**Benchtop two-part resin dispensing gantry, with metering console**

**Who and why**
- Small electronics makers pot cases by hand: slow, with wrong ratios and air bubbles.
- We are a start-up. Ten units must reach pilot users within five months, then 40 a year.

**The job**
- First work piece: a case 104 x 62 x 9 mm holding about 45 ml. Eight per load, filled within 3 minutes at any mix ratio from 1:1 to 10:1.
- Working field 400 x 400 mm, vertical stroke 100 mm.
- 500 mm/s across the field, 300 mm/s vertically.
- Carries 10 kg of work, and 5 kg at the dispensing head.
- Returns to a point within 0.1 mm.
- Resin pressure up to 15 bar.
- At least 8 litres of each liquid on board.
- No solvent cleaning of anything that touches mixed resin.

**Where it stands**
- Bench 1,800 x 750 mm, under an extraction hood 1,000 mm above it. Resin is refilled there, and its containers are lifted out.
- Complete station no more than 115 kg empty, carried in by two people in separate loads.
- 230 V sockets to NBR 14136, under 1 kW in all. Shop air at 6 bar.

**Safety**
- Electrics to IEC 60204-1.
- Any stop button halts both units. The head must not drop and resin must not run on, even if power or air fails.
- A 1.5 litre leak must stay away from live parts.

**Cost and making**
- Build cost aim: 12,000 dollars.
- Tooling for the whole product: 15,000 dollars at most.
- Built by a small machine shop. Two fitters finish one station a week, without a measuring machine.

## Design

**What has to move, and how fast**

The work weighs 10 kg and the head carries 5 kg. I estimate 3 kg for the table with its fixture, 3.7 kg for the cross carriage and 2.9 kg for the head with its valve. One horizontal axis therefore moves 13 kg and the other 11.6 kg.

The first choice is which part travels fore and aft. A moving bridge would save bench depth, but it takes columns and beam along, about 11 kg more, or 22.6 kg in all. With the same 75 N drive it accelerates at 3.3 m/s². A moving table reaches 75/13 = 5.8 m/s². The 240 mm deep fixture then sweeps 640 mm, which a 750 mm bench allows. I fix the bridge and move the table. No cable has to follow the table either.

**Two belts and one screw**

At 500 mm/s a screw of 10 mm lead turns at 3,000 rpm, where a stepper has little torque left. A 20-tooth pulley on a 3 mm belt moves 60 mm a turn, so it needs only 500 rpm. The 1.2 N m motor gives 1.2/0.00955 = 126 N at standstill, and I rate the axis at 75 N. X and Y share motor, belt, 529 mm rails, idler, clamp and switch. That halves the number of different drive pieces, and with steppers that have no encoders it serves the cost aim.

The belt is tensioned to 80 N a strand. At 75 N the slack strand cannot lose more than that, so it stays taut. At rest the shaft sees 160 N. With the slider near the motor and pulled toward it, that grows to about 160 + 0.9 x 75 = 228 N, and at the 126 N limit to 160 + 0.9 x 126 = 273 N. A motor for 200 N would fall short, so it is ordered for 300 N, a tenth over the limit because the belt is tensioned by hand.

The vertical axis must hold a weight, so it gets a 12 mm ball screw of 10 mm lead and a 100 W servo with a brake. It has to lift 7.9 kg, or 77 N. The motor gives 2π x 0.32/0.010 x 0.9 = 181 N, rated at 170 N, and 300 mm/s is 1,800 rpm. The weight could turn the screw back with 0.12 N m; the brake holds 0.32 N m.

The nozzle hangs 139 mm in front of the X rail seats. If all 11.6 kg hung there, the moment would be 15.8 N m. Over rails 54 mm apart that is 293 N, or about 150 N a block, small for blocks rated in kilonewtons. The two Z blocks take the head's 77 x 0.104 = 8 N m as a moment, 4 N m each against about 36 in the catalogue. At the 126 N limit each column takes 63 N sideways, 314 mm above the base. Even as a free cantilever it bends only about 0.04 mm.

**A frame that needs no measuring machine**

Side plates, cross members, Y bed and sliders are milled from 6061 plate. Dowels locate the frame joints; each column takes its second lower dowel in a slot, so that the two cannot fight. The master rail lies against a milled shoulder. The second rail is set by running the slider along it.

Beam, columns and Z body are 6063 extrusions. Milling the beam from solid would start with 92 x 87 x 560 mm, or 12 kg, and turn most of it into chips. Three dies and one vacuum-forming tool are the only shaped tooling I ask for; no injection moulds. Sheet covers are laser cut, and the bent ones straddle their seats with 0.3 mm of play a side for powder and bending scatter.

**Keeping two liquids apart until the last moment**

A motor-driven mixer would have to be cleaned after each stop. A disposable static mixer is thrown away; of the valve, just the end face of the manifold's nose lies where the liquids meet. The stainless manifold leads the liquids separately through its nose.

Each liquid has a hardened needle on a 3 mm seat. At 15 bar the liquid lifts the shut needle with π/4 x (6² - 3²) x 1.5 = 32 N; a spring holds it down with 63 N. The 20 mm air cylinder pulls about 130 N at 5 bar against at most 83 N of spring. If the air fails, the needles shut.

For metering, piston pumps would need a reversal or a refill between shots. Gear pumps run on, and their speeds set the ratio. At 1.2 ml a turn and 120 rpm each gives 144 ml/min. Eight cases take about 360 ml. The worst ratio, 10:1, yields 158 ml/min, so filling takes 136 s and the moves about 16 s. Closed-loop steppers with 10:1 reducers drive the pumps, because a lost step there would spoil the mix.

**A console that catches its own leaks**

The pots hold 10 litres each. I stand them on a console 370 mm high, with cocks, strainers and pumps below. Their skirts reach across two cross bars, which take the weight off the 3 mm top.

A welded shell would need a jig and much grinding. Stock 30 x 30 slotted profile is sawn, drilled and screwed; the front and side panels sit in its slots. That suits both the first ten units and the cost aim.

A steel partition separates pumps from mains electrics and is bedded in sealant up to the tray's rim. It slips over the reducers, so its windows leave at least 5 mm round them, and its ends stop 17.5 mm short of the side panels; either gap would pass a spray. Slit collars of 3 mm rubber close the windows and strips of the same rubber the ends, all glued on, with sealant along their free edges. The fitters fill the four cable grommets with sealant too, once the cables are in. A formed polypropylene pan under the pumps holds about 754 x 150 x 20 mm, or 2.2 litres. The lid with screen and buttons needs about 4.4 N m to hold it level; three 2 N m friction hinges give 6.

**Power, cables and stops**

Each unit has a 350 W drive supply and a 60 W control supply. Two contactors in series switch each drive supply. Either stop button drops them, sets the Z brake and shuts the needles. The X and Z cables climb the left column and run inside the beam; those for Z go on through a chain of 55 mm bend radius. Resin hoses hang in free arches.

**Building and service**

The base is doweled and screwed first, then receives its electrics and the Y axis. Columns and the finished X axis follow, then the bench-built Z unit and the leak-tested valve. The console grows from its tray: pumps, partition, electrics, frame, top and lid. For service the back panel comes off, and a pot lifts out with its cock and strainer once its hose, air tube and three screws are undone.

**Checking against the brief**

- Field, stroke and speeds: met for 400 x 400 x 100 mm and 300 mm/s; 500 mm/s is not shown until the stepper's torque curve gives 75 x 0.00955 = 0.72 N m at 500 rpm. At the bottom of the stroke the nozzle is 0.5 mm above the case floor. The field's middle lies 65 mm behind the table's.
- Payloads: the drive forces and block loads above suffice, and the motor shafts are ordered for 300 N against a belt pull of 273 N at the limit; to be tested.
- Eight cases in 3 minutes: 152 s at the worst ratio by calculation; to be tested with the thickest resin.
- Return within 0.1 mm: to be tested. One microstep is 60/6,400 = 0.009 mm.
- 15 bar: needles hold by calculation; sealing is to be tested.
- 8 litres: met, 10 litres a pot.
- No solvent cleaning: to be tested. The mixer is thrown away, but the nose's end face must wipe clean dry.
- Bench: met, about 1,610 x 660 mm over regulators, hose end and moving table.
- Hood: hoses reach 740 mm with the head at the left, and by my estimate 830 mm at the right. A pot clears the top at about 850 mm. Met. Refilling leaves 1,000 - 623 = 377 mm over a pot's open rim; pouring there has to be tried.
- Mass: about 95 kg by estimate, in two units; to be weighed.
- Power: not shown; 820 W of supply output is about 930 W from the mains at an assumed 88 % efficiency, and the supplies' data sheets must confirm more than 82 % to stay under 1 kW. The console has its plug; the gantry still needs a loose cord.
- Shop air: met; a regulator brings 6 bar down to 5.
- Stops and failures: provided for; dripping from the mixer after the needles shut, and IEC 60204-1, are to be tested.
- 1.5 litre leak: met for a pool in the console, with 2.2 litres in the pan, while the partition's seals are to be tested with a spray, and the foam strips behind and beside the lid with a spill from the pots; missed at the gantry, where resin from the valve or a hose can run through the 1 mm gaps beside the Y bed onto the electrics. Seals along the bed, at its ends and in its holes, and a rim round the decks must keep the 1.5 litres on top, about 6 mm deep on 0.25 m² of deck; their tightness is to be tested. It has to be worked out how the seals pass under the saddle, which clears the decks by 1 mm, and how the opening for the motor's shaft is closed, since such a pool would cover the bed.
- Build cost and tooling: not costed; quotes must show 12,000 and 15,000 dollars before release. Shared axes, plain steppers and stock profile serve the first; the absence of injection moulds serves the second.
- First ten units in five months, and one station a week: to be tested.

Some weak spots stay open. X and Y do not notice lost steps until they home again, so the control program must home them before each load. A 125 N peak can slacken the belt when the slider is near the motor and pushed away from it; the drive force must stay within 75 N. Motors for 300 N of belt pull may cost more. At the right end of travel the ends of the shorter resin hose come within about 60 mm sideways, so its bending needs a trial. The pan cannot hold a whole pot. Amine hardeners attack FKM, so the valve's seals and the pot's gasket on that side must change to a rubber that the resin's maker approves, such as EPDM. The Z buffers look like the softer X ones and must not be swapped. One extrusion run will probably last years, since the beam uses only 22 m annually.

**Open points**

The model that follows does not have these changes yet:
- Bed seals and deck rims at the gantry: they hold up its release, since resin could reach live parts.
- Seals that withstand amine hardeners, and the gantry's mains cord.

design.py (build123d, millimetres) builds the pieces and their assembly, and ends with product, the parts list, where each made piece names the folder of its shop programs. Its other words: bodies: what moves as one, the first standing still; joins: how the copies of a body hold; joints: a tree, each at 0 in the pose drawn; holds_by: the pair that keeps a setting, or hand, or load; stops: copies that meet at the end of a range; couples: gears, screws, belts and cables; springs: their two ends; cables: drawn only; order: each copy with the way it comes from, and how far; show: about six seconds of the product at work; slings: cloth or cord fast to two bodies; bends: pressed aside as the other moves; carries: the load of its use; yearly: how many are made in a year; spec: the ratings, loads, sizes and flows of such a product; drives: what moves each axis; tools: tool points with their payload; unit: two parts of one bought reducer or screw. Part 1 of 6:

FILE: design.py
import math
from collections import defaultdict
from contextlib import contextmanager

from build123d import *


# ---------------------------------------------------------------- standard sizes
UP, DOWN, LEFT, RIGHT, FORE, AFT = (0, 0, 1), (0, 0, -1), (-1, 0, 0), (1, 0, 0), (0, -1, 0), (0, 1, 0)
ADD, CUT = Mode.ADD, Mode.SUBTRACT
G18, G14, G12 = 9.73, 13.16, 20.96  # ISO 228 pipe threads G1/8, G1/4 and G1/2
UNF78 = 22.23  # 7/8-14 UNF, the thread of the retaining nut for bell-inlet mixers
PITCH = {3: 0.5, 4: 0.7, 5: 0.8, 6: 1, 8: 1.25, 10: 1.5, 12: 1, 16: 1, 22: 1.5, G18: 0.907, G14: 1.337, G12: 1.814, UNF78: 1.814}
TAP_DRILL = {3: 2.5, 4: 3.3, 5: 4.2, 6: 5, 8: 6.8, 12: 11, G18: 8.8, UNF78: 20.5}
CLEAR = {3: 3.4, 4: 4.5, 5: 5.5, 6: 6.6, 8: 9}
HEAD = {3: 5.5, 4: 7, 5: 8.5, 6: 10}  # ISO 4762
COUNTERBORE = {3: (6.5, 3.3), 4: (8, 4.3), 5: (10, 5.3), 6: (11, 6.5), 8: (15, 9)}
BUTTON_HEAD = {3: (5.7, 1.65), 4: (7.6, 2.2), 5: (9.5, 2.75), 6: (10.5, 3.3), 8: (14, 4.4)}  # ISO 7380
NUT = {4: (7, 3.2), 5: (8, 4.7), 8: (13, 4), 16: (19, 3), 22: (27, 6), G14: (19, 5)}  # across flats, height
WASHER = (4.3, 9, 0.8)  # ISO 7089 M4
DRILL_POINT = 118
LEAD_IN = 0.5
REAM_STOCK, REAM_ROOM = 0.2, 0.5  # a reamed hole is drilled so much smaller and, if blind, so much deeper
DOWEL, SMALL_DOWEL = (6, 16, 6), (4, 12, 5)  # ISO 2338: diameter, length, and how far it stands out
DOWEL_FIT = 0.02  # a hole is reamed so much under to grip a dowel, and so much over to slip on it
SHEET = 1.5
COVER_PLAY = 0.3  # on each side of what a coated cover straddles, for its powder and the scatter of its width
PANEL_T = 3
PLATE = 8
SEAT_STOCK = 0.5  # milled off the extruded rail seats, which then stand as far over the floor beside them
SHOULDER, LEDGE = 1.5, 2  # heights of the datum edges that the master rail of an axis and its blocks are pushed against


def grid(xs, ys, z):
    return [(x, y, z) for x in xs for y in ys]


def both(size):
    return (-size, size)


def square(pitch, z=0):
    return grid(both(pitch / 2), both(pitch / 2), z)


def ring(radius, count, z=0, first=0):
    turns = [math.radians(first + 360 * k / count) for k in range(count)]
    return [(radius * math.cos(a), radius * math.sin(a), z) for a in turns]


# ---------------------------------------------------------------- gantry base
BASE_HALF, BASE_FRONT, BASE_BACK = 280, 36, 598
BASE_Z, DECK_Z = 15, 138
BASE_MID = (BASE_FRONT + BASE_BACK) / 2
BASE_LONG, BASE_HIGH = BASE_BACK - BASE_FRONT, DECK_Z - BASE_Z
SIDE_T, REBATE = 20, 11
INNER_HALF = BASE_HALF - SIDE_T
SIDE_X = BASE_HALF - SIDE_T / 2
CROSS_T, CROSS_Y = 12, 209  # two cross members, either side of the middle
CROSS_SCREW_Z, CROSS_DOWEL_Z = (47, 77), 62
DECK_SCREW_X, DECK_SCREW_Y, DECK_INNER_X = INNER_HALF + 5, (-260, 0, 260), 110
PAN_FRONT, PAN_SCREW_Y = 20, (-250, 0, 250)
FOOT_X, FOOT_D = 225, 30
NOSE_TOP, NOSE_LEAN, NOSE_HIGH, NOSE_LOW, NOSE_STEP, NOSE_BACK = DECK_Z + SHEET, 28, 97, 74, 18, 42
NOSE = [(NOSE_BACK, NOSE_TOP), (NOSE_LEAN, NOSE_TOP), (0, NOSE_HIGH), (0, NOSE_LOW), (NOSE_STEP, NOSE_LOW), (NOSE_STEP, BASE_Z - SHEET)]
NOSE_SLOPE = Plane((0, 0, NOSE_HIGH), RIGHT, (0, NOSE_HIGH - NOSE_TOP, NOSE_LEAN))
CHEEK_X, CHEEK_BACK, CHEEK_SCREW_Y, CHEEK_SCREW_Z = BASE_HALF + COVER_PLAY, 56, 48, (35, 118)
BUTTON_X, STOP_X, BUTTON_UP = (66, 116, 216), 166, 23
ROCKER_AT, ROCKER_HOLE = (189, NOSE_STEP, 40), (22, 19.4)
PENDANT_AT = (-202, NOSE_STEP, 40)
DB9, DB25 = (16.3, 20.7, 25), (38.4, 42.7, 47)  # D-sub, IEC 60807-3: widths of the shell and of the rear-mount cut-out, and screw pitch
DB_SHELL_H, DB_HOLE_H, JACK_POST_H = 7.9, 11.6, 4.8
REAR_Y = BASE_BACK + SHEET
REAR_SCREW_Z = (30, 122)
INLET_AT, PORT_AT, FAN_AT = (200, REAR_Y, 62), (-90, REAR_Y, 70), (110, REAR_Y, 72)  # on the rear panel
REAR_EARTH_AT, NOSE_EARTH_AT, FRAME_EARTH_AT = (235, REAR_Y, 100), (225, NOSE_STEP, 30), (INNER_HALF, 560, 70)
INLET_HOLE, INLET_SCREWS = (28, 32), 40  # IEC 60320 C14 with fuse drawer
FAN, FAN_SCREWS, FAN_T = 60, 50, 15
LINK_AT, GLAND_D = (BASE_HALF, 240, 45), 16
SIDE_WALL = 6

# ---------------------------------------------------------------- belt axes X and Y, measured along the travel from its middle
TRAVEL, OVERRUN = 400, 2  # the working travel, and the room beyond each end of it before a buffer
X_POSE, Y_POSE = -186, -153
RAIL_LONG, RAIL_W, RAIL_H, RAIL_PITCH, RAIL_V = 529, 12, 8, 25, 27  # MGN12
RAIL_SEAT = 3.5
RAIL_SCREWS = grid(range(-250, 251, 2 * RAIL_PITCH), both(RAIL_V), 0)
BLOCK_W, BLOCK_H, BLOCK_ACROSS, BLOCK_S, BLOCK_THREAD, BLOCK_SINK = 27, 13, 20, 37, 3.5, 3
SHORT_BLOCK, LONG_BLOCK = (34.7, 15), (45.4, 20)  # length and hole pitch of MGN12C and MGN12H
BED_T, CHANNEL_HALF, CHANNEL_DEEP = 19, 19.5, 14
TEETH, BELT_PITCH, BELT_W, BELT_BACK, BELT_TOOTH, BELT_SQUEEZE = 20, 3, 15, 1.2, 1.1, 0.15  # HTD 3M, tensioned to 80 N a strand
PULLEY_R, PULLEY_FLANGE, PULLEY_HALF, PULLEY_S = 9.17, 24, 9, 249
PULLEY_SCREW_Z = -12.5
FEED = TEETH * BELT_PITCH
IDLER_HUB_D, IDLER_HUB_HALF, IDLER_SLOT = 8, 9.5, 11.5
CARRIER_BACK, CARRIER_FRONT, CARRIER_T, CARRIER_LUG, CARRIER_SLIDE = 24, 14, CHANNEL_DEEP - IDLER_HUB_HALF, (8, 12, 12), 3  # from the idler's axle
CARRIER_SCREWS, JACK_W = grid([-12], both(14), 0), -7
NEMA23, NEMA23_HOLES, NEMA23_PILOT, NEMA23_SHAFT, NEMA23_FLANGE = 56.4, 47.14, 38.1, 8, 5
SERVO, SERVO_HOLES, SERVO_PILOT, SERVO_SHAFT, SERVO_FLANGE = 40, ring(23, 4, first=45), 30, 8, 5  # 40 mm servo flange, PCD 46
AXIS_MOTOR_LONG, SHAFT_LONG, SHAFT_FLAT = 56, 24, 0.5
MOTOR_SCREWS = [(PULLEY_S + x, y, -BED_T) for x, y, _ in square(NEMA23_HOLES)]
SLIDER_HALF, LEDGE_HALF, LEDGE_W = 53, 32, 4
BLOCK_SCREWS = [(s + x, v + y, PLATE) for s in both(BLOCK_S) for v in both(RAIL_V) for x, y, _ in grid(both(SHORT_BLOCK[1] / 2), both(BLOCK_ACROSS / 2), 0)]
CLAMP_HALF, CLAMP_T, JAW_T = 14, 8, 3
CLAMP_V = PULLEY_R + BELT_BACK
TOOTH_V, JAW_V = PULLEY_R - BELT_TOOTH, PULLEY_R + BELT_SQUEEZE
JAW_SCREWS = grid(both(10), both(10.2), 0)
CLAMP_SCREW_S = 4
SWITCH_S, SWITCH_V, SWITCH_SCREW, SWITCH_FOOT, SWITCH_H = -186, -1.5, 9, 2.5, 11
FLAG_S, FLAG_T, FLAG_HALF, FLAG_DROP, FLAG_SCREW = 20, 1, 8, 20.5, (4.5, -6.5)
BUFFER_D, BUFFER_LONG, BUFFER_SPACER = 10, 10, 15

# ---------------------------------------------------------------- Y axis and table
Y_SEAT = 126
Y_AXIS = Plane((0, BASE_MID, Y_SEAT), AFT, UP)
BED_HALF, BED_SCREW_V, BED_FRONT, BED_WALL, BED_SHOULDER = 46, 39, 282, 5, 200
Y_END_S, Y_END_T, Y_END_SCREW_V, Y_END_SINK = 270, 10, 36, 16
Y_BUFFER_V, Y_BUFFER_W = 46, 18
Y_COVER_HALF, Y_COVER_TOP, Y_COVER_LIP, Y_COVER_SCREW, Y_COVER_T = 68, 36, 13.5, 26.3, 2
SADDLE_HALF, RISER_W, SADDLE_H = 84, 12, 25
TABLE, TABLE_T, TABLE_GRID = 220, 10, 50
TABLE_SCREWS = grid(both(40), both(SADDLE_HALF - RISER_W / 2), 0)
FIXTURE_W, FIXTURE_D, FIXTURE_T, NEST_DEEP = 300, 240, 12, 4
HOUSING_W, HOUSING_D, HOUSING_H, NEST_PITCH_W, NEST_PITCH_D = 62, 104, 9, 72, 124
NESTS = grid(both(NEST_PITCH_D / 2), [(k - 1.5) * NEST_PITCH_W for k in range(4)], FIXTURE_T - NEST_DEEP)
PINS = grid([0], both(NEST_PITCH_W), 0)

# ---------------------------------------------------------------- bridge
COLUMN_W, COLUMN_D, COLUMN_WALL, COLUMN_FOOT, COLUMN_TOP = 35, 100, 5, 20, 405
COLUMN_X, COLUMN_Y = BASE_HALF + COLUMN_W / 2, BASE_BACK - COLUMN_D / 2
COLUMN_PORT, COLUMN_BOLT_Y, COLUMN_BOLT_Z = 41, 26, (40, 115)
COLUMN_DOWEL_Z, COLUMN_TOP_DOWEL = (30, 125), (10.5, 42.5)
DUCT_D, DUCT_Z = 24, 77
END_H, END_SINK = 96, 50
BEAM_Z, BEAM_HALF, BEAM_WALL, X_SEAT = 452, 46, 4, 521
X_AXIS = Plane((0, X_SEAT, BEAM_Z), RIGHT, FORE)
BEAM_LIP, BEAM_BACK, BEAM_RIB, BEAM_WEB, BEAM_SEAT = 10, X_SEAT - BASE_BACK, 31.5, 6, 36
BEAM_PORT_V, BEAM_PORT_W = 38, (-8, -51)
BEAM_DOWEL_V, BEAM_DOWEL_W = 39.5, -61
COVER_HALF, COVER_LAP, COVER_T = 44, 14, 2
COVER_SCREWS = grid(both(BASE_HALF + 7), both(24), 0)
X_BUFFER_V, X_BUFFER_W = 34, 17
X_LEG_V, X_LEG_T, X_SLIDER_H = 52, 12, 14
CHAIN_Y, CHAIN_W, CHAIN_H, CHAIN_R, CHAIN_PITCH, CHAIN_WALL = 552, 30, 20, 55, 20, 1.5
CHAIN_START, CHAIN_BEND, CHAIN_LUG = -156, 64, 20
CHAIN_Z = BEAM_Z + BEAM_HALF
CHAIN_SCREWS = grid([-CHAIN_LUG / 2], both(10), 0)
CHAIN_HOLE_X, CHAIN_HOLE_D = -205, 22

# ---------------------------------------------------------------- Z unit, measured upward from its foot and forward from its rail seat
Z_TRAVEL, Z_OVERRUN, Z_LEAD, Z_BOTTOM = 100, 1, 10, 310
Z_AXIS = Plane((X_POSE, X_SEAT - BLOCK_H - X_SLIDER_H - PLATE, Z_BOTTOM), UP, FORE)
Z_LONG, Z_HALF, Z_WALL, Z_DEEP, Z_SEAT, Z_COVER_HALF = 322, 43, 4, 64, 33, 27.5
Z_MOUNT = grid(both(24), both(X_LEG_V), 0)  # on the X slider; the screws are reached from behind, over and under the beam
Z_MOUNT_DOWELS = grid([0], both(X_LEG_V), 0)
Z_RAIL_LONG, Z_RAIL_S, Z_RAIL_V = 150, 87, 24
Z_RAIL_SCREWS = grid([Z_RAIL_S + k * RAIL_PITCH for k in (-2.5, -0.5, 0.5, 2.5)], both(Z_RAIL_V), 0)
SCREW_W, SCREW_D, SCREW_NUT_D, SCREW_NUT_FLANGE, SCREW_NUT_V = 38, 12, 24, 8, 16  # ball screw 1210
Z_FOOT_T, Z_BEARING_S, Z_BEARING_T, Z_MOTOR_S, Z_MOTOR_LONG = 10, 164, 20, 218, 95
Z_BLOCK_S = (Z_FOOT_T / 2, Z_BEARING_S + Z_BEARING_T / 2, Z_MOTOR_S + PLATE / 2)
Z_BLOCK_HALF, Z_FIX_V, Z_DOWEL_V, Z_NOTCH = 25, 13, 20.5, 7
Z_BUFFERS = grid(both(6.5), [20], 0)  # a pair at each end meets the carriage between its rail blocks
THRUST, STEADY = (8, 22, 7), (6, 19, 6)  # bore, outside and width of bearings 708 and 626
THRUST_PROUD = 0.4  # the outer rings stand over their block, so that the retainer clamps them
THRUST_TOP = Z_BEARING_S + Z_BEARING_T + THRUST_PROUD
STEADY_S, STEADY_FLOAT, CLIP = 3.5, 1, (5, 11, 0.7)  # groove, outside and thickness of the E-clip
RETAINER_T, RETAINER_SCREWS = 4, grid(both(15), both(11), 0)
COUPLING_S, COUPLING_D, COUPLING_LONG, COUPLING_SCREW = 190, 19, 25, (5, 20)
CARRIAGE_S, CARRIAGE_HALF, CARRIAGE_END, CARRIAGE_T, NUT_BRACKET_T = 137, 37.5, 16, 9, 13
Z_BLOCK_SCREWS = [(x, v + y, CARRIAGE_T) for v in both(Z_RAIL_V) for x, y, _ in square(BLOCK_ACROSS)]
LEG_S, LEG_LONG, LEG_V, LEG_DEEP, LEG_SCREW = 187.5, 55, 33, 48, 17.5
SLIDE_S, SLIDE_LONG, BRACKET_LONG, SLIDE_HALF = 156, 144, 168, 52
BRACKET_SCREWS = grid((18, 54, 126), both(45), PLATE)
Z_SWITCH_S, Z_FLAG_S, Z_FLAG_DROP, Z_FLAG_REACH = 148, -8, 7, 15
Z_DUCT_S, Z_DUCT_D = 309, 16
HOOD_S, HOOD_HALF, HOOD_BACK, HOOD_DROP, HOOD_GAP, HOOD_SCREW_S = Z_LONG + 2, Z_HALF + COVER_PLAY + SHEET, 90, 72, 44, (266, 306)
SHELF_T, SHELF_DROP, SHELF_DEEP, SHELF_HALF = 3, 40, 76, 36
SHELF_S = CHAIN_Z + 2 * CHAIN_R - Z_BOTTOM
SHELF_SCREWS = grid([SHELF_S - 28], both(24), -PLATE)

# ---------------------------------------------------------------- two-needle valve, measured from the underside of its body
VALVE_HALF, VALVE_DEEP, VALVE_Z = 34, 18, 556
VALVE_Y = Z_AXIS.origin.Y - BLOCK_H - CARRIAGE_T - LEG_DEEP - 2 * PLATE - VALVE_DEEP
VALVE = Pos(X_POSE, VALVE_Y, VALVE_Z)
BODY_H, YOKE_H, YOKE_DECK, CYLINDER_H, MANIFOLD_H = 36, 36, 12, 40, 22
NEEDLE_X, NEEDLE_D, NEEDLE_LIFT, NEEDLE_TOP, NEEDLE_EYE, SEAT_D, CHAMBER_D = 17, 6, 4, 64, 53, 3, 9
SEAT_Z, SEAT_FOOT_D, SEAT_FOOT, SEAT_PRESS, SEAT_PLAY = 4, 8, 5, 0.02, 0.04
SPRING_D, SPRING_WIRE, SPRING_COILS, SPRING_FREE, SPRING_Z, SPRING_SEAT_T = 13.5, 1.6, 7, 35, 48, 1.6  # 63 N on a shut needle, which 15 bar lifts with 32 N
CLIP_Z, CLIP_GROOVE = SPRING_Z - SPRING_SEAT_T - CLIP[2], 0.8
PORT_Z, PORT_THREAD, GLAND_DEEP, GLAND_HEAD, GLAND_HEX = 12, 9.4, 16, 6, 14
ROD_RING, FACE_RING, ROD_GROOVE, FACE_GROOVE = (6, 1.5), (9.5, 1.5), (8.5, 2.5), (13, 1.2)
CYLINDER_BORE, CYLINDER_HOLES, CYLINDER_BOSS, AIR_PORT_Z = 20, 12, (15, 2), (8, 32)  # compact cylinder of 20 mm bore
CYLINDER_STROKE, PISTON_Z, PISTON_H, AIR_POCKET_D = 5, 13, 12, 12  # the piston's height over the cylinder's face with the needle shut
SPRING_FITTED = BODY_H + YOKE_H - CYLINDER_BOSS[1] - SPRING_Z
YOKE_DOWELS = grid([0], both(CYLINDER_HOLES), 0)
MANIFOLD_SCREWS = grid(both(NEEDLE_X), both(13), 0)
VALVE_MOUNT = [(x, PORT_Z) for x in both(7)] + [(x, BODY_H + YOKE_H - YOKE_DECK / 2) for x in both(NEEDLE_X)]
CROSS_Z, OUTLET_X, NOSE_D, NOSE_LONG, PILOT_D, PILOT_LONG, PILOT_TAPER = -10, 3.5, UNF78, 12, 16, 6, 4  # the nut wedges the mixer's bell on the tapered pilot
BELL_D, BELL_H, BELL_GRIP, MIXER_D, MIXER_BORE, MIXER_LONG, TIP_BORE = 19.5, 10, 0.04, 14, 10, 238, 2.4
MIXER_NUT_D, MIXER_NUT_H, MIXER_NUT_LIP, MIXER_NUT_THREAD = 28, 22, 3, 12
MIXER_Z = -MANIFOLD_H - NOSE_LONG
ADAPTER_LONG, UNION_LONG, ELBOW_REACH, ELBOW_RISE, AIR_REACH, AIR_RISE, AIR_LEAN = 18, 20, 42, 66, 14, 12, 25

# ---------------------------------------------------------------- gantry electrics
SUPPLY, SUPPLY_SCREWS = (115, 215, 30), grid(both(40), both(114), 0)
DRIVER, DRIVER_SCREWS = (118, 75, 34), grid(both(54), [0], 0)
SUPPLY_AT, BOARD_AT, EARTH_AT = (175, 345, BASE_Z), (-165, 300, BASE_Z), (195, 550, BASE_Z)
DRIVERS_AT = grid([-12], (220, 320, 420), BASE_Z)
EARTH_BAR, EARTH_WAYS, EARTH_SCREWS = (84, 10, 9), range(-25, 26, 10), grid(both(36), [0], 0)
DIN_SIZES = {"PLC": (95, 90, 65), "Safety relay": (22.5, 99, 100), "Terminal blocks": (60, 46, 42), "Drive relay": (45, 58, 57), "Control supply": (52.5, 90, 54.5), "Breaker": (36, 80, 70)}
GANTRY_DIN_AT, GANTRY_DIN_LONG = (153, 168, BASE_Z), 210  # EN 60715 rail 35 x 7.5
GANTRY_DEVICES = {"Control supply": [-74], "Drive relay": [-24, 22], "Terminal blocks": [75]}
BOARD, BOARD_T, STANDOFF_H = (110, 160), 1.6, 8
BOARD_SCREWS = grid(both(50), both(75), 0)
PLUGS = {"power": (44, -58), "fan": (47, -36), "Y drive": (47, -16), "X drive": (47, 4), "Z drive": (47, 24), "brake": (47, 42), "link": (47, 60),
         "port": (0, 70), "Z home": (-47, 58), "X home": (-47, 42), "Y home": (-47, 26), "panel": (-47, -30), "pendant": (-47, -56)}

# ---------------------------------------------------------------- console, measured from the middle of its front edge
CONSOLE = Pos(810, 0, 0)
BAR, SLOT, SLOT_LIP, SLOT_WIDE, SLOT_DEEP = 30, 8.2, 2.2, 16.5, 9  # 30 x 30 profile, slot 8
CAP_T, CAP_PEG, CAP_GRIP = 2, 7, 0.1  # end cap of the profile: its plate, the length of its peg, and how tight that is in the core
CONSOLE_HALF, CONSOLE_DEEP, CONSOLE_HIGH, KNEE_Z, SLOPE = 420, 560, 370, 200, 33
SLOPE_RUN = (CONSOLE_HIGH - KNEE_Z) / math.tan(math.radians(SLOPE))
SLOPE_LONG = (CONSOLE_HIGH - KNEE_Z) / math.sin(math.radians(SLOPE))
KNEE_MITRE, RIDGE_MITRE = (90 - SLOPE) / 2, SLOPE / 2
BAR_X, OPEN_HALF = CONSOLE_HALF - BAR / 2, CONSOLE_HALF - BAR
FRONT_BAR_Z, TOP_BAR_Y, TOP_BAR_Z = 181, (284, 511), CONSOLE_HIGH - BAR / 2
PANEL_IN, GASKET_LIP, GASKET_SQUEEZE, SILL_CORNER = 7, 7, 0.6, 20
TRAY_T, TRAY_Z, TRAY_RIM = 2, 6, 28
TRAY_SCREW_X, TRAY_SCREW_Y = both(300), (100, 460)
KNEE_TOP_SCREWS, KNEE_SLOPE_SCREWS, KNEE_FLANGE_SCREWS, KNEE_FLANGE, KNEE_DEEP = (330, 370), (90, 240), (20, 40), 52, 60
DECK_FRONT, TOP_Z = 266, CONSOLE_HIGH + PANEL_T
TOP_SCREWS = grid((-BAR_X, 0, BAR_X), [TOP_BAR_Y[1]], TOP_Z)
BACK_SCREWS = [(x, CONSOLE_DEEP, z) for x in both(BAR_X) for z in (70, 300)]
WALL_Y, WALL_HALF, WALL_FOOT = TOP_BAR_Y[0] + BAR / 2, 386, 20
WALL_SCREW_X = (-330, 0, 330)
WALL_DUCT_X, WALL_DUCT_Z, WALL_DUCT_D, WALL_WINDOW = (-350, -120, 120, 350), 176, 20, (66, 70)
WALL_DUCTS = grid(WALL_DUCT_X, [WALL_Y], WALL_DUCT_Z)
WALL_SEAL_T, WALL_SEAL_LAP = 3, 10  # rubber that closes the partition round the reducers and at its ends
HINGE_X, HINGE_Y, HINGE_W, LEAF_T, LEAF_LONG, LEAF_SCREW, LID_OPEN = (-302, 0, 302), 267, 50, 5, 26, (15, 17), 95
HINGE_Z = TOP_Z + LEAF_T
LID_HALF, LID_GAP, LID_LONG, LID_LIP = 386, 6, 322, 16  # the lip stands level before the front bar, for the fingers
LID_SEAL, SIDE_SEAL_LONG = 5, 305
LID = CONSOLE * Pos(0, HINGE_Y, HINGE_Z) * Rot(SLOPE, 0, 0) * Pos(0, -LID_GAP - LID_LONG, -LEAF_T)
STOP_AT, START_AT, LAMP_AT, SELECTOR_AT, SCREEN_AT = (-195, 206, 0), (-195, 88, 0), (195, 136, 0), (195, 88, 0), (0, 166, 0)
LID_EARTH_AT = (STOP_AT[0] + 24, STOP_AT[1], 0)  # under the stop legend
OPERATOR_HOLE, LEGEND_D, LEGEND_T = 22.3, 60, 1  # IEC 60947-5-1
SCREEN, SCREEN_HOLE, SCREEN_STUDS = (156, 98, 7), (132, 80), grid(both(72), both(40), 0)
TANK_X, TANK_Y, TANK_R, TANK_RIM, TANK_CROWN = 215, 400, 120, 250, 298
TANK_FEET, TANK_HOLE = ring(100, 3), 64
FEED_HOLES, FEED_HOLE_D = grid(both(TANK_X), [545], TOP_Z), 10
TANK_PIVOT, TANK_SCREW_R, TANK_LID_TOP = (134, 220), 117, 270
VENT_AT, RELIEF_AT, FEED_AT = (-68, 0, 304), (15, 50, 300), (0, 82, 292)
OUTLET_Z, COCK_LONG, STRAINER_LONG = -8, 60, 44
PUMP_Y, PUMP_RISE, MOUNT_LONG, MOUNT_HALF = 350, 70, 62, 35
PUMP_HOLES, PUMP_PILOT, PUMP_SHAFT, PUMP_LONG, PUMP_HALF, PUMP_FLANGE = 49.5, 50, 14, 40, 30, 10  # size 60 planetary flange
PUMP_PORT = (PUMP_LONG + PUMP_FLANGE) / 2
MOUNT_SCREWS, MOUNT_STEP, MOUNT_DRAIN_Y = grid(both(16), (-22, 0), 0), 10, 22
REDUCER_LONG, REDUCER_D, REDUCER_RATIO, PUMP_MOTOR_LONG, CHECK_LONG, TEE_LONG = 68, 56, 10, 96, 36, 30
JAW_COUPLING, JAW_COUPLING_SCREW = (30, 35), 11
DRIP_PAN, DRIP_PAN_Y, DRIP_T, DRIP_RIM, DRIP_DRAFT = (766, 162, 22), 443, 2, 3, 5
CONSOLE_DIN_AT, CONSOLE_DIN_LONG = (-130, 85, TRAY_Z), 440
CONSOLE_DEVICES = {"PLC": [-160], "Safety relay": [-90], "Terminal blocks": [-40], "Drive relay": [20, 67], "Control supply": [122], "Breaker": [175]}
CONSOLE_SUPPLY_AT, PUMP_DRIVERS_AT, CONSOLE_EARTH_AT = (230, 95, TRAY_Z), grid(both(85), [215], TRAY_Z), (320, 190, TRAY_Z)
FRONT_EARTH_AT, SIDE_EARTH_AT, BACK_EARTH_AT, TOP_EARTH_AT = (370, 55), (90, 55), (350, 120), (275, 340)  # on the panels, and under a pot
PANEL_X = BAR_X + PANEL_T / 2
RESIN_PORTS, BULKHEAD_LONG, BULKHEAD_REACH = [(400, 104), (450, 58)], 8, 34
FILTER_AT, FILTER_OUT, FILTER_SCREWS = (430, 312), 33, grid(both(26), [0], 0)
MANIFOLD_AT, SOLENOID_AT, AIR_SCREWS = (404, 205), (470, 250), grid(both(24), [0], 0)
CONSOLE_LINK_AT, CORD_AT, CONSOLE_FAN_AT, LOUVRE_AT = (255, 62), (150, 95), (230, 180), (150, 150)
ISOLATOR_AT, REGULATORS_AT = (150, 160), [(460, 290), (460, 190)]  # on the right panel
REGULATOR_PORTS, REGULATOR_SCREWS = grid([0], (-40, 0), 0), grid(both(12), [-20], 0)
MAINS_PLUG_AT = (1290, -70, 0)

# ---------------------------------------------------------------- sizes of bought parts, from catalogues
AXIS_CORE, Z_CORE, PUMP_CORE = (38, 32), (20, 38), (38, 52)  # rotor diameter and length
PIPE_THREAD, TAIL_LONG, SWIVEL_LONG, SENSOR_LONG, GLAND_LONG = 8, 32, 38, 54, 25
LINK_DEEP, LINK_FLANGE, LINK_COLLAR, LINK_REACH, LINK_TAIL = 20, 3, 8, 23, 35
AIR_STUB, AIR_OUTLETS, FILTER_TUBE = 12, grid((-18, 0, 18), [0], 20), 26
TANK_GASKET, RISER_HIGH, RISER_REACH, FEED_REACH = 4, 23, 15, 22
DRIVER_PLUGS = {"signal": -32, "power": 4, "motor": 32}
ROCKER_DEEP, BUTTON_DEEP, OPERATOR_DEEP, SCREEN_DEEP, INLET_DEEP, SOCKET_DEEP = 24, 26, 48, 32, 30, 12
GLASS, DISPLAY = (148, 72), (108, 62)
DIN_H, DIN_STEP = 7.5, 18
SMALL_BUTTON = [(9.5, 0), (9.5, 1), (8, 2.5), (6.2, 2.5), (6.2, 4, 0.8)]
SMALL_STOP = [(10, 0), (10, 10), (15, 12), (15, 22, 4)]
PUSH_BUTTON = [(14.5, 0), (14.5, 11, 1), (11.5, 11), (11.5, 13, 1)]
PILOT_LAMP = [(14.5, 0), (14.5, 6), (13, 6), (12, 15, 6)]
MUSHROOM = [(14.5, 0), (14.5, 16), (20, 19), (20, 34, 5)]


# ================================================================ features
def at(point, way=UP, across=None):
    """The place at a point whose z axis looks along a way."""
    return (Plane(point, across, way) if across else Plane(origin=point, z_dir=way)).location


def outline(corners):
    """A flat face through corners (x, y), or (x, y, radius) where one is rounded."""
    face = Face(Wire.make_polygon([corner[:2] for corner in corners]))
    for x, y, radius in (corner for corner in corners if len(corner) > 2 and corner[2]):
        face = face.fillet_2d(radius, [face.vertices().sort_by_distance((x, y, 0))[0]])
    return face


def box(x0, x1, y0, y1, radius=0):
    return [(x0, y0, radius), (x1, y0, radius), (x1, y1, radius), (x0, y1, radius)]


def centred(wide, deep, radius=0, x=0, y=0):
    return box(x - wide / 2, x + wide / 2, y - deep / 2, y + deep / 2, radius)


def mirrored(half):
    """The corners on the +x side, followed by their mirror images."""
    return half + [(-x, *rest) for x, *rest in reversed(half)]


def hexagon(flats):
    return [corner[:2] for corner in ring(flats / math.sqrt(3), 6)]


def folded(path, thick):
    """The section of a bent sheet that lies to the left of a path; inside radii are one thickness."""
    points = [Vector(*point) for point in path]
    ways = [(b - a).normalized() for a, b in zip(points, points[1:])]
    near, far = [], []
    for point, a, b in zip(points, ways[:1] + ways, ways + ways[-1:]):
        turn = round(a.cross(b).Z, 6)
        other = point + Vector(-a.Y - b.Y, a.X + b.X) * (thick / (1 + a.dot(b)))
        near.append((point.X, point.Y, thick * (2 if turn > 0 else 1) if turn else 0))
        far.append((other.X, other.Y, thick * (1 if turn > 0 else 2) if turn else 0))
    return near + far[::-1]


def prism(corners, start, end, plane=Plane.XY, mode=ADD):
    """Extrudes an outline on a plane, from one height over it to another."""
    extrude(plane.offset(start) * outline(corners), end - start, dir=plane.z_dir, mode=mode)


def turned(profile, place=Location(), mode=ADD):
    """Revolves a profile of (radius, height) about the z axis of a place."""
    revolve(place * (Plane.XZ * outline(profile)), Axis.Z.located(place), mode=mode)


def rod(d, points, way, long, mode=ADD):
    with Locations(*[at(point, way) for point in points]):
        Cylinder(d / 2, long, align=(Align.CENTER, Align.CENTER, Align.MIN), mode=mode)


def hole(d, points, way, deep):
    rod(d, points, way, deep, CUT)


def drilled(d, points, way, deep):
    """Blind holes that end in the drill's point."""
    tip = d / 2 / math.tan(math.radians(DRILL_POINT / 2))
    for point in points:
        turned([(0, 0), (d / 2, 0), (d / 2, deep), (0, deep + tip)], at(point, way), CUT)


def tapped(size, points, way, deep):
    """Blind threads, drilled three pitches deeper."""
    drilled(TAP_DRILL[size], points, way, deep + 3 * PITCH[size])
    hole(size, points, way, deep)


def counterbored(size, points, way, through, sink=None):
    hole(CLEAR[size], points, way, through)
    hole(COUNTERBORE[size][0], points, way, sink or COUNTERBORE[size][1])


def seat(d, points, way, deep):
    """Bores with a lead-in."""
    for point in points:
        turned([(0, 0), (d / 2 + LEAD_IN, 0), (d / 2, LEAD_IN), (d / 2, deep), (0, deep)], at(point, way), CUT)


def reamed(d, points, way, deep):
    """Blind seats, with the end of the drilled hole beyond them."""
    drilled(round(d - REAM_STOCK, 1), points, way, deep + REAM_ROOM)
    seat(d, points, way, deep)


def gripping(dowel, points, way):
    """Blind holes that dowels are pressed into."""
    d, long, proud = dowel
    reamed(d - DOWEL_FIT, points, way, long - proud + 1)


def slipping(dowel, points, way):
    """Blind holes that slip over the ends of dowels."""
    d, _, proud = dowel
    reamed(d + DOWEL_FIT, points, way, proud + 1)


def moved(points, x=0, y=0, z=0):
    return [(a + x, b + y, c + z) for a, b, c in points]


def vents(x, y, start, end, plane=Plane.XY):
    """Seven slots, too narrow for a finger, over a fan."""
    for k in range(-3, 4):
        prism(centred(4, 54 - 2 * k * k, 1.5, x + 7 * k, y), start, end, plane, CUT)


def d_sub_hole(kind, x, y, start, end, plane=Plane.XY):
    """The cut-out for a D-sub socket, with a notch at each end for its jack post."""
    _, wide, pitch = kind
    prism(centred(wide, DB_HOLE_H, 2, x, y), start, end, plane, CUT)
    prism(centred(pitch + CLEAR[3], CLEAR[3], 1.6, x, y), start, end, plane, CUT)


# ================================================================ gantry base
def side_plate(side):
    """A side of the base, with its outer face at x = 0; side is -1 on the left and 1 on the right."""
    inward, outward, inner = (-side, 0, 0), (side, 0, 0), -side * SIDE_T
    with BuildPart() as plate:
        prism(box(-BASE_LONG / 2, BASE_LONG / 2, 0, BASE_HIGH), 0, inner, Plane.YZ)
        prism(box(-BASE_LONG, BASE_LONG, BASE_HIGH - PANEL_T, BASE_HIGH), inner, inner + side * REBATE, Plane.YZ, CUT)
        prism(box(-190, 185, 16, BASE_HIGH - 16, 12), inner, -side * SIDE_WALL, Plane.YZ, CUT)  # lightening pocket
        counterbored(6, [(0, y, z) for y in both(CROSS_Y) for z in CROSS_SCREW_Z], inward, SIDE_T)
        hole(6, [(0, COLUMN_Y - BASE_MID + y, z - BASE_Z) for y in both(COLUMN_BOLT_Y) for z in COLUMN_BOLT_Z], inward, SIDE_T)
        gripping(DOWEL, grid([inner], both(CROSS_Y), CROSS_DOWEL_Z), outward)
        gripping(DOWEL, [(0, COLUMN_Y - BASE_MID, z - BASE_Z) for z in COLUMN_DOWEL_Z], inward)
        tapped(4, [(0, CHEEK_SCREW_Y - BASE_MID, z - BASE_Z) for z in CHEEK_SCREW_Z], inward, 8)
        tapped(3, grid([side * (DECK_SCREW_X - BASE_HALF)], DECK_SCREW_Y, BASE_HIGH - PANEL_T), DOWN, 8)
        tapped(4, grid([inner / 2], PAN_SCREW_Y, 0), UP, 8)
        tapped(4, [(inner / 2, BASE_LONG / 2, z - BASE_Z) for z in REAR_SCREW_Z], FORE, 8)
        if side < 0:
            hole(DUCT_D, [(inner, COLUMN_Y - BASE_MID, DUCT_Z - BASE_Z)], outward, SIDE_T)
        else:
            hole(GLAND_D + 0.5, [(inner, LINK_AT[1] - BASE_MID, LINK_AT[2] - BASE_Z)], outward, SIDE_T)
            tapped(4, [(inner, FRAME_EARTH_AT[1] - BASE_MID, FRAME_EARTH_AT[2] - BASE_Z)], outward, 8)
    return plate.part


def make_left_side_plate():
    return side_plate(-1)


def make_right_side_plate():
    return side_plate(1)


def make_cross_member():
    """Carries the Y bed in its notch and the deck on its shoulders."""
    top, notch = BASE_HIGH - PANEL_T, Y_SEAT - BED_T - BASE_Z
    with BuildPart() as member:
        prism(mirrored([(INNER_HALF, 0), (INNER_HALF, top), (BED_HALF + 8, top), (BED_HALF + 8, notch, 7)]), -CROSS_T / 2, CROSS_T / 2, Plane.XZ)
        for x in both(128):
            prism(centred(212, 54, 12, x, 47), -CROSS_T, CROSS_T, Plane.XZ, CUT)
        for side in both(1):
            tapped(6, [(side * INNER_HALF, 0, z) for z in CROSS_SCREW_Z], (-side, 0, 0), 14)
            slipping(DOWEL, [(side * INNER_HALF, 0, CROSS_DOWEL_Z)], (-side, 0, 0))
        gripping(DOWEL, [(0, 0, notch)], DOWN)
        tapped(5, grid(both(BED_SCREW_V), [0], notch), DOWN, 9)
        tapped(3, grid(both(DECK_INNER_X), [0], top), DOWN, 8)
        tapped(6, grid(both(FOOT_X), [0], 0), UP, 14)
    return member.part


def deck_screws():
    return grid([DECK_SCREW_X], DECK_SCREW_Y, PANEL_T) + grid([DECK_INNER_X], both(CROSS_Y), PANEL_T)


def make_deck():
    """Slides out over the rear panel to open the base; its bare screw seats earth it."""
    half = BASE_LONG / 2 + SHEET
    with BuildPart() as deck:
        prism(box(BED_HALF + 1, INNER_HALF + REBATE - 0.5, -half, half, 1), 0, PANEL_T)
        hole(CLEAR[3], deck_screws(), DOWN, PANEL_T)
    return deck.part


def pan_screws():
    return grid(both(SIDE_X), [BASE_MID + y for y in PAN_SCREW_Y], 0)


def pan_feet():
    return grid(both(FOOT_X), [BASE_MID + y for y in both(CROSS_Y)], 0)


def around(centres, pattern):
    """A hole pattern repeated at each centre, at height 0."""
    return [point for x, y, _ in centres for point in moved(pattern, x, y)]


def din_screws(long):
    return grid(both(long / 2 - 12), [0], 0)


def pan_clinch_nuts():
    return around(DRIVERS_AT, DRIVER_SCREWS) + around([SUPPLY_AT], SUPPLY_SCREWS) + around([GANTRY_DIN_AT], din_screws(GANTRY_DIN_LONG)) + around([EARTH_AT], EARTH_SCREWS)


def make_floor_pan():
    """Closes the base and carries the electrics."""
    with BuildPart() as pan:
        prism(box(-BASE_HALF, BASE_HALF, PAN_FRONT, BASE_BACK, 2), 0, SHEET)
        hole(CLEAR[4], pan_screws(), UP, SHEET)
        hole(CLEAR[6], pan_feet(), UP, SHEET)
        hole(5.4, pan_clinch_nuts(), UP, SHEET)  # self-clinching nuts M4
        hole(4.2, around([BOARD_AT], BOARD_SCREWS), UP, SHEET)  # self-clinching standoffs M3
        for x in both(60):
            vents(x, 65, 0, SHEET)
    return pan.part


def make_fascia():
    face = Plane.XZ.offset(-NOSE_STEP)
    with BuildPart() as fascia:
        prism(folded(NOSE, SHEET), -CHEEK_X, CHEEK_X, Plane.YZ)
        hole(16.2, [NOSE_SLOPE.from_local_coords((x, BUTTON_UP)) for x in (*BUTTON_X, STOP_X)], -NOSE_SLOPE.z_dir, SHEET)
        prism(centred(*ROCKER_HOLE, 0.5, ROCKER_AT[0], ROCKER_AT[2]), 0, -SHEET, face, CUT)
        d_sub_hole(DB9, PENDANT_AT[0], PENDANT_AT[2], 0, -SHEET, face)
        hole(4, [NOSE_EARTH_AT], AFT, SHEET)  # self-clinching stud M4
    return fascia.part


def make_cheek():
    """Closes one end of the fascia, and laps over the side plate."""
    bend = 2 * SHEET
    with BuildPart() as cheek:
        prism([(CHEEK_BACK, NOSE_TOP, 2), *[(*corner, bend) for corner in NOSE[1:4]], (*NOSE[4], SHEET), NOSE[5], (CHEEK_BACK, NOSE[5][1], 2)], 0, SHEET)
        hole(CLEAR[4], grid([CHEEK_SCREW_Y], CHEEK_SCREW_Z, 0), UP, SHEET)
    return cheek.part


def make_rear_panel():
    """Carries the mains inlet, the I/O port and the fan."""
    (inlet_x, _, inlet_z), (port_x, _, port_z), (fan_x, _, fan_z) = INLET_AT, PORT_AT, FAN_AT
    with BuildPart() as panel:
        prism(box(-BASE_HALF, BASE_HALF, BASE_Z - SHEET, DECK_Z, 2), 0, SHEET)
        prism(centred(2 * (INNER_HALF + REBATE), 2 * PANEL_T + 1, 0.5, y=DECK_Z), 0, SHEET, mode=CUT)
        hole(CLEAR[4], grid(both(SIDE_X), REAR_SCREW_Z, 0) + moved(square(FAN_SCREWS), fan_x, fan_z), UP, SHEET)
        prism(centred(*INLET_HOLE, 2, inlet_x, inlet_z), 0, SHEET, mode=CUT)
        d_sub_hole(DB25, port_x, port_z, 0, SHEET)
        hole(CLEAR[3], grid([inlet_x + x for x in both(INLET_SCREWS / 2)], [inlet_z], 0), UP, SHEET)
        hole(CLEAR[4], [(REAR_EARTH_AT[0], REAR_EARTH_AT[2], 0)], UP, SHEET)
        vents(fan_x, fan_z, 0, SHEET)
    return panel.part


# ================================================================ pieces that the X and Y axes share
def belt_axis_holes():
    """The holes for rails, motor, idler carrier and home switch."""
    floor = -CHANNEL_DEEP
    tapped(3, RAIL_SCREWS, DOWN, 6)
    tapped(4, MOTOR_SCREWS, UP, 9)
    seat(NEMA23_PILOT + 0.1, [(PULLEY_S, 0, -BED_T)], UP, BED_T + floor)
    prism(centred(IDLER_SLOT, CLEAR[5], 2.7, -PULLEY_S), -BED_T, floor, mode=CUT)
    hole(4, moved(CARRIER_SCREWS, -PULLEY_S, z=-BED_T), UP, BED_T + floor)
    hole(3, grid([SWITCH_S + s for s in both(SWITCH_SCREW)], [SWITCH_V], -BED_T), UP, BED_T + floor)
    hole(5.5, [(SWITCH_S, SWITCH_V, -BED_T)], UP, BED_T + floor)


def slider_underside():
    """The ledge for the two master blocks, and the holes for four rail blocks, the belt clamp and the flag."""
    edge = RAIL_V + BLOCK_W / 2
    prism(box(-LEDGE_HALF, LEDGE_HALF, edge, edge + LEDGE_W), -LEDGE, 0)
    counterbored(3, BLOCK_SCREWS + clamp_screws(), DOWN, PLATE, BLOCK_SINK)
    hole(3, flag_screws(), UP, PLATE)


def clamp_screws():
    return grid(both(CLAMP_SCREW_S), [CLAMP_V + CLAMP_T / 2], PLATE)


def flag_screws():
    return grid([FLAG_S + s for s in both(FLAG_SCREW[0])], [SWITCH_V + FLAG_SCREW[1]], 0)


def make_belt_clamp():
    """The belt lies in its channel, and the jaw is screwed down on both banks."""
    with BuildPart() as clamp:
        prism(centred(2 * CLAMP_HALF, 2 * BLOCK_H), JAW_V - CLAMP_V, CLAMP_T)
        prism(centred(4 * CLAMP_HALF, BELT_W + 0.2), JAW_V - CLAMP_V, 0, mode=CUT)
        hole(3, moved(JAW_SCREWS, z=CLAMP_T), DOWN, BLOCK_H)
        tapped(3, grid(both(CLAMP_SCREW_S), [-BLOCK_H], CLAMP_T / 2), AFT, 7)
    return clamp.part


def make_belt_jaw():
    """Its grooves take nine of the belt's teeth, and the ridges between them squeeze the belt's back."""
    with BuildPart() as jaw:
        prism(centred(2 * CLAMP_HALF, 2 * BLOCK_H - 0.4), 0, JAW_T)
        for k in range(-4, 5):
            prism(centred(2, BELT_W + 0.6, 0.9, k * BELT_PITCH), JAW_T - (JAW_V - TOOTH_V), JAW_T, mode=CUT)
        hole(CLEAR[3], JAW_SCREWS, UP, JAW_T)
    return jaw.part


def make_idler_carrier():
    """Slides in the belt channel; a jack screw in its lug draws the belt tight, and two screws in its slots clamp it."""
    long, wide, high = CARRIER_LUG
    with BuildPart() as carrier:
        prism(box(-CARRIER_BACK, CARRIER_FRONT, 0.1 - CHANNEL_HALF, CHANNEL_HALF - 0.1, 1), 0, CARRIER_T)
        prism(box(-CARRIER_BACK, long - CARRIER_BACK, -wide / 2, wide / 2), CARRIER_T, high)
        for x, y, _ in CARRIER_SCREWS:
            prism(centred(CLEAR[4] + 2 * CARRIER_SLIDE, CLEAR[4], 2.2, x, y), 0, CARRIER_T, mode=CUT)
        hole(5, [(0, 0, 0)], UP, CARRIER_T)
        hole(4, [(-CARRIER_BACK, 0, CHANNEL_DEEP + JACK_W)], RIGHT, long)
    return carrier.part


def flag(drop, reach):
    """A blade for the home switch, under a foot with two screws; the blade runs on past the foot by reach."""
    with BuildPart() as blade:
        prism(folded([(FLAG_T / 2, -drop), (FLAG_T / 2, 0), (-10, 0)], FLAG_T), -FLAG_HALF, FLAG_HALF, Plane.YZ)
        if reach:
            prism(box(FLAG_HALF, FLAG_HALF + reach, -drop, -3), -FLAG_T / 2, FLAG_T / 2, Plane.XZ)
        hole(CLEAR[3], grid(both(FLAG_SCREW[0]), [FLAG_SCREW[1]], 0), DOWN, FLAG_T)
    return blade.part


def make_flag():
    return flag(FLAG_DROP, 0)


def make_z_flag():
    return flag(Z_FLAG_DROP, Z_FLAG_REACH)


# ================================================================ Y axis
def make_y_bed():
    """Carries the Y rails and drive under the raised cover; the jack screw bears on the front wall of its channel."""
    edge = RAIL_V + RAIL_W / 2
    with BuildPart() as bed:
        prism(box(-BED_FRONT, BASE_HALF, -BED_HALF, BED_HALF), -BED_T, 0)
        prism(box(-BED_SHOULDER, BED_SHOULDER, edge, edge + LEDGE_W), 0, SHOULDER)
        prism(box(BED_WALL - BED_FRONT, BASE_BACK, -CHANNEL_HALF, CHANNEL_HALF, 3.5), -CHANNEL_DEEP, 0, mode=CUT)
        belt_axis_holes()
        hole(CLEAR[4], [(-BED_FRONT, 0, JACK_W)], RIGHT, BED_WALL)
        counterbored(5, grid(both(CROSS_Y), both(BED_SCREW_V), 0), DOWN, BED_T)
        seat(DOWEL[0] + DOWEL_FIT, grid(both(CROSS_Y), [0], -BED_T), UP, BED_T - CHANNEL_DEEP)
        tapped(4, grid(both(Y_END_S), both(Y_END_SCREW_V), 0), DOWN, 9)
    return bed.part


def make_y_end_block():
    top, half, wing = Y_COVER_TOP - Y_COVER_T, Y_COVER_HALF - Y_COVER_T - COVER_PLAY, DECK_Z - Y_SEAT + 0.5
    with BuildPart() as block:
        prism(mirrored([(BED_HALF - 4, 0), (BED_HALF - 4, wing, 3.5), (half, wing), (half, top, 2.5)]), -Y_END_T / 2, Y_END_T / 2, Plane.YZ)
        counterbored(4, grid([0], both(Y_END_SCREW_V), top), DOWN, top, Y_END_SINK)
        hole(CLEAR[4], grid([-Y_END_T / 2], both(Y_BUFFER_V), Y_BUFFER_W), RIGHT, Y_END_T)
        for side in both(1):
            tapped(3, [(0, side * half, Y_COVER_SCREW)], (0, -side, 0), 8)
    return block.part


def make_y_cover():
    lip, half = Y_COVER_TOP - Y_COVER_LIP, Y_END_S + Y_END_T / 2
    with BuildPart() as cover:
        prism(folded([(Y_COVER_HALF, lip), (Y_COVER_HALF, Y_COVER_TOP), (-Y_COVER_HALF, Y_COVER_TOP), (-Y_COVER_HALF, lip)], Y_COVER_T), -half, half, Plane.YZ)
        hole(CLEAR[3], grid(both(Y_END_S), [-Y_COVER_HALF], Y_COVER_SCREW), AFT, 2 * Y_COVER_HALF)
    return cover.part


def make_saddle():
    """Passes under the lips of the Y cover, and rises on both sides to the table."""
    with BuildPart() as saddle:
        prism(centred(2 * SLIDER_HALF, 2 * SADDLE_HALF, 3), 0, SADDLE_H)
        prism(centred(4 * SLIDER_HALF, 2 * (SADDLE_HALF - RISER_W)), PLATE, SADDLE_H, mode=CUT)
        slider_underside()
        tapped(5, moved(TABLE_SCREWS, z=SADDLE_H), DOWN, 13)
    return saddle.part


def make_table():
    steps = [k * TABLE_GRID for k in range(-2, 3)]
    with BuildPart() as table:
        prism(centred(TABLE, TABLE, 4), 0, TABLE_T)
        hole(5, grid(steps, steps, 0), UP, TABLE_T)  # M5 grid for fixtures
        counterbored(5, moved(TABLE_SCREWS, z=TABLE_T), DOWN, TABLE_T)
        seat(DOWEL[0] - DOWEL_FIT, moved(PINS, z=TABLE_T), DOWN, TABLE_T)
    return table.part


def make_fixture():
    """Eight nests, from which the cases stand out far enough to be pinched; a hole and a slot underneath find the table's pins."""
    pin, deep = DOWEL[0], DOWEL[2] + 1
    with BuildPart() as fixture:
        prism(centred(FIXTURE_D, FIXTURE_W, 3), 0, FIXTURE_T)
        for x, y, z in NESTS:
            prism(centred(HOUSING_D + 0.6, HOUSING_W + 0.6, 4.3, x, y), z, FIXTURE_T, mode=CUT)
        seat(pin + 0.1, PINS[:1], UP, deep)
        prism(centred(pin + 0.1, pin + 2, 3, *PINS[1][:2]), 0, deep, mode=CUT)
    return fixture.part

# ================================================================ bridge and X axis
def column_section():
    """The hollow section, with a screw port in each narrow wall and one solid corner for a dowel."""
    half, deep, boss = COLUMN_W / 2 - COLUMN_WALL, COLUMN_D / 2 - COLUMN_WALL, COLUMN_PORT - 6
    end = [(half, deep, 2), (6, deep, 1), (6, boss, 5), (-6, boss, 5), (-6, deep, 1), (-half, deep, 2)]
    return centred(COLUMN_W, COLUMN_D, 3), [(half, boss, 2), *end[3:], *[(-x, -y, r) for x, y, r in end]]


def make_column():
    """Stands against the base with its -x face, on one dowel in a hole and one in a slot; the bolts are reached through its outer wall."""
    long, (outer, cavity), slip = COLUMN_TOP - COLUMN_FOOT, column_section(), DOWEL[0] + DOWEL_FIT
    lower, upper = [z - COLUMN_FOOT for z in COLUMN_DOWEL_Z]
    bolts = [(0, y, z - COLUMN_FOOT) for y in both(COLUMN_BOLT_Y) for z in COLUMN_BOLT_Z]
    with BuildPart() as column:
        prism(outer, 0, long)
        prism(cavity, 0, long, mode=CUT)
        hole(TAP_DRILL[6], grid([0], both(COLUMN_PORT), 0), UP, long)
        hole(6, grid([0], both(COLUMN_PORT), long), DOWN, 16)
        hole(CLEAR[6], bolts, LEFT, COLUMN_W)
        hole(COUNTERBORE[6][0], bolts, RIGHT, COLUMN_W)
        hole(DUCT_D, [(0, 0, DUCT_Z - COLUMN_FOOT)], LEFT, COLUMN_W)
        seat(slip, [(-COLUMN_W / 2, 0, lower)], RIGHT, COLUMN_WALL)
        prism(centred(slip, slip + 2, 3, 0, upper), -COLUMN_W / 2, 0, Plane.YZ, CUT)
        gripping(DOWEL, [(*COLUMN_TOP_DOWEL, long)], DOWN)
    return column.part


def end_block(side):
    """Joins the beam to a column, whose dowel it finds with a hole on the left (side -1) and a slot on the right (side 1)."""
    inward, outward, inner, middle = (-side, 0, 0), (side, 0, 0), -side * COLUMN_W / 2, BEAM_Z - COLUMN_TOP
    dowel, slip = [side * size for size in COLUMN_TOP_DOWEL], DOWEL[0] + DOWEL_FIT
    with BuildPart() as block:
        prism(centred(COLUMN_W, COLUMN_D), 0, END_H)
        counterbored(6, grid([0], both(COLUMN_PORT), END_H), DOWN, END_H, END_SINK)
        counterbored(5, [(-inner, X_SEAT - COLUMN_Y - w, middle + v) for w in BEAM_PORT_W for v in both(BEAM_PORT_V)], inward, COLUMN_W, 7)
        slipping(DOWEL, [(inner, X_SEAT - COLUMN_Y - BEAM_DOWEL_W, middle + v) for v in both(BEAM_DOWEL_V)], outward)
        tapped(4, [(inner, X_SEAT - COLUMN_Y - X_BUFFER_W, middle + v) for v in both(X_BUFFER_V)], outward, 8)
        for way in both(1):
            tapped(3, [(side * (x - COLUMN_X), way * COLUMN_D / 2, middle + v) for x, v, _ in COVER_SCREWS if x > 0], (0, -way, 0), 8)
        if side < 0:
            prism(box(-11, 16, -END_H, middle + 24, 8), inner, inner + side * 28, Plane.YZ, CUT)  # cable way
            counterbored(4, [(-inner, X_SEAT - COLUMN_Y - JACK_W, middle)], inward, COLUMN_W)  # for the belt's jack screw
            slipping(DOWEL, [(*dowel, 0)], UP)
        else:
            prism(centred(slip + 2, slip, 3, *dowel), 0, DOWEL[2] + 1, mode=CUT)
    return block.part


def make_left_end_block():
    return end_block(-1)


def make_right_end_block():
    return end_block(1)


def shoulder(rail_v, end, stock):
    """The corners of the shoulder beside the master rail of an extruded seat."""
    edge = rail_v + RAIL_W / 2 - stock
    return [(edge, stock), (edge, SHOULDER), (end, SHOULDER)]


def beam_section(stock=0):
    """Rail seats and belt channel in front, room for the motor and cables behind."""
    inner, boss, (front, back) = BEAM_HALF - BEAM_WALL, BEAM_PORT_V - 5, BEAM_PORT_W
    corners = mirrored([(CHANNEL_HALF, -CHANNEL_DEEP), (CHANNEL_HALF, stock), (BEAM_SEAT, stock), (BEAM_SEAT, -SEAT_STOCK), (inner, -SEAT_STOCK, 1),
                        (inner, BEAM_LIP, 1), (BEAM_HALF, BEAM_LIP, 1), (BEAM_HALF, BEAM_BACK, 1), (inner, BEAM_BACK, 1),
                        (inner, BEAM_DOWEL_W - 7, 1), (boss, BEAM_DOWEL_W - 7, 4), (boss, back + 5, 4), (inner, back + 5, 1),
                        (inner, front - BEAM_WEB, 2), (BEAM_RIB, front - BEAM_WEB, 2), (BEAM_RIB, -BED_T, 1)])
    return corners[:2] + shoulder(RAIL_V, BEAM_SEAT, stock) + corners[3:]


def beam_ports(x):
    return [(x, v, w) for v in both(BEAM_PORT_V) for w in BEAM_PORT_W]


def beam_dowels(x):
    return grid([x], both(BEAM_DOWEL_V), BEAM_DOWEL_W)


def make_beam():
    chain_w = X_SEAT - CHAIN_Y
    with BuildPart() as beam:
        prism(beam_section(), -BASE_HALF, BASE_HALF, Plane.YZ)
        hole(TAP_DRILL[5], beam_ports(-BASE_HALF), RIGHT, 2 * BASE_HALF)
        for side in both(1):
            hole(5, beam_ports(side * BASE_HALF), (-side, 0, 0), 14)
            gripping(DOWEL, beam_dowels(side * BASE_HALF), (-side, 0, 0))
        belt_axis_holes()
        hole(CHAIN_HOLE_D, [(CHAIN_HOLE_X, BEAM_HALF, chain_w)], FORE, BEAM_WALL)
        hole(3, [(CHAIN_START + x, BEAM_HALF, chain_w + y) for x, y, _ in CHAIN_SCREWS], FORE, BEAM_WALL)
    return beam.part


def make_beam_cover():
    with BuildPart() as cover:
        prism(centred(2 * (BASE_HALF + COVER_LAP), 2 * COVER_HALF, 2), 0, COVER_T)
        hole(CLEAR[3], COVER_SCREWS, UP, COVER_T)
    return cover.part


def make_x_slider():
    """Runs behind the beam cover; its two legs reach round it to the Z unit."""
    wide, top = BEAM_HALF - BEAM_WALL, X_LEG_V + X_LEG_T / 2
    with BuildPart() as slider:
        prism(mirrored([(Z_HALF - 8, -top, 2), (Z_HALF - 8, -wide, 7), (SLIDER_HALF, -wide, 2), (SLIDER_HALF, wide, 2), (Z_HALF - 8, wide, 7), (Z_HALF - 8, top, 2)]), 0, X_SLIDER_H)
        prism(centred(4 * SLIDER_HALF, 2 * X_LEG_V - X_LEG_T), PLATE, X_SLIDER_H, mode=CUT)
        slider_underside()
        hole(CLEAR[5], Z_MOUNT, UP, X_SLIDER_H)
        seat(DOWEL[0] - DOWEL_FIT, moved(Z_MOUNT_DOWELS, z=X_SLIDER_H), DOWN, X_SLIDER_H)
    return slider.part


# ================================================================ Z unit
def z_section(stock=0):
    inner = Z_HALF - Z_WALL
    corners = mirrored([(Z_SEAT, stock), (Z_SEAT, -SEAT_STOCK), (inner, -SEAT_STOCK, 1), (inner, Z_DEEP, 1), (Z_HALF, Z_DEEP, 1), (Z_HALF, -PLATE, 1)])
    return shoulder(Z_RAIL_V, Z_SEAT, stock) + corners[1:]


def z_block_holes(v):
    """A pair of holes in the back of the Z body for each of its three blocks."""
    return grid(Z_BLOCK_S, both(v), -PLATE)
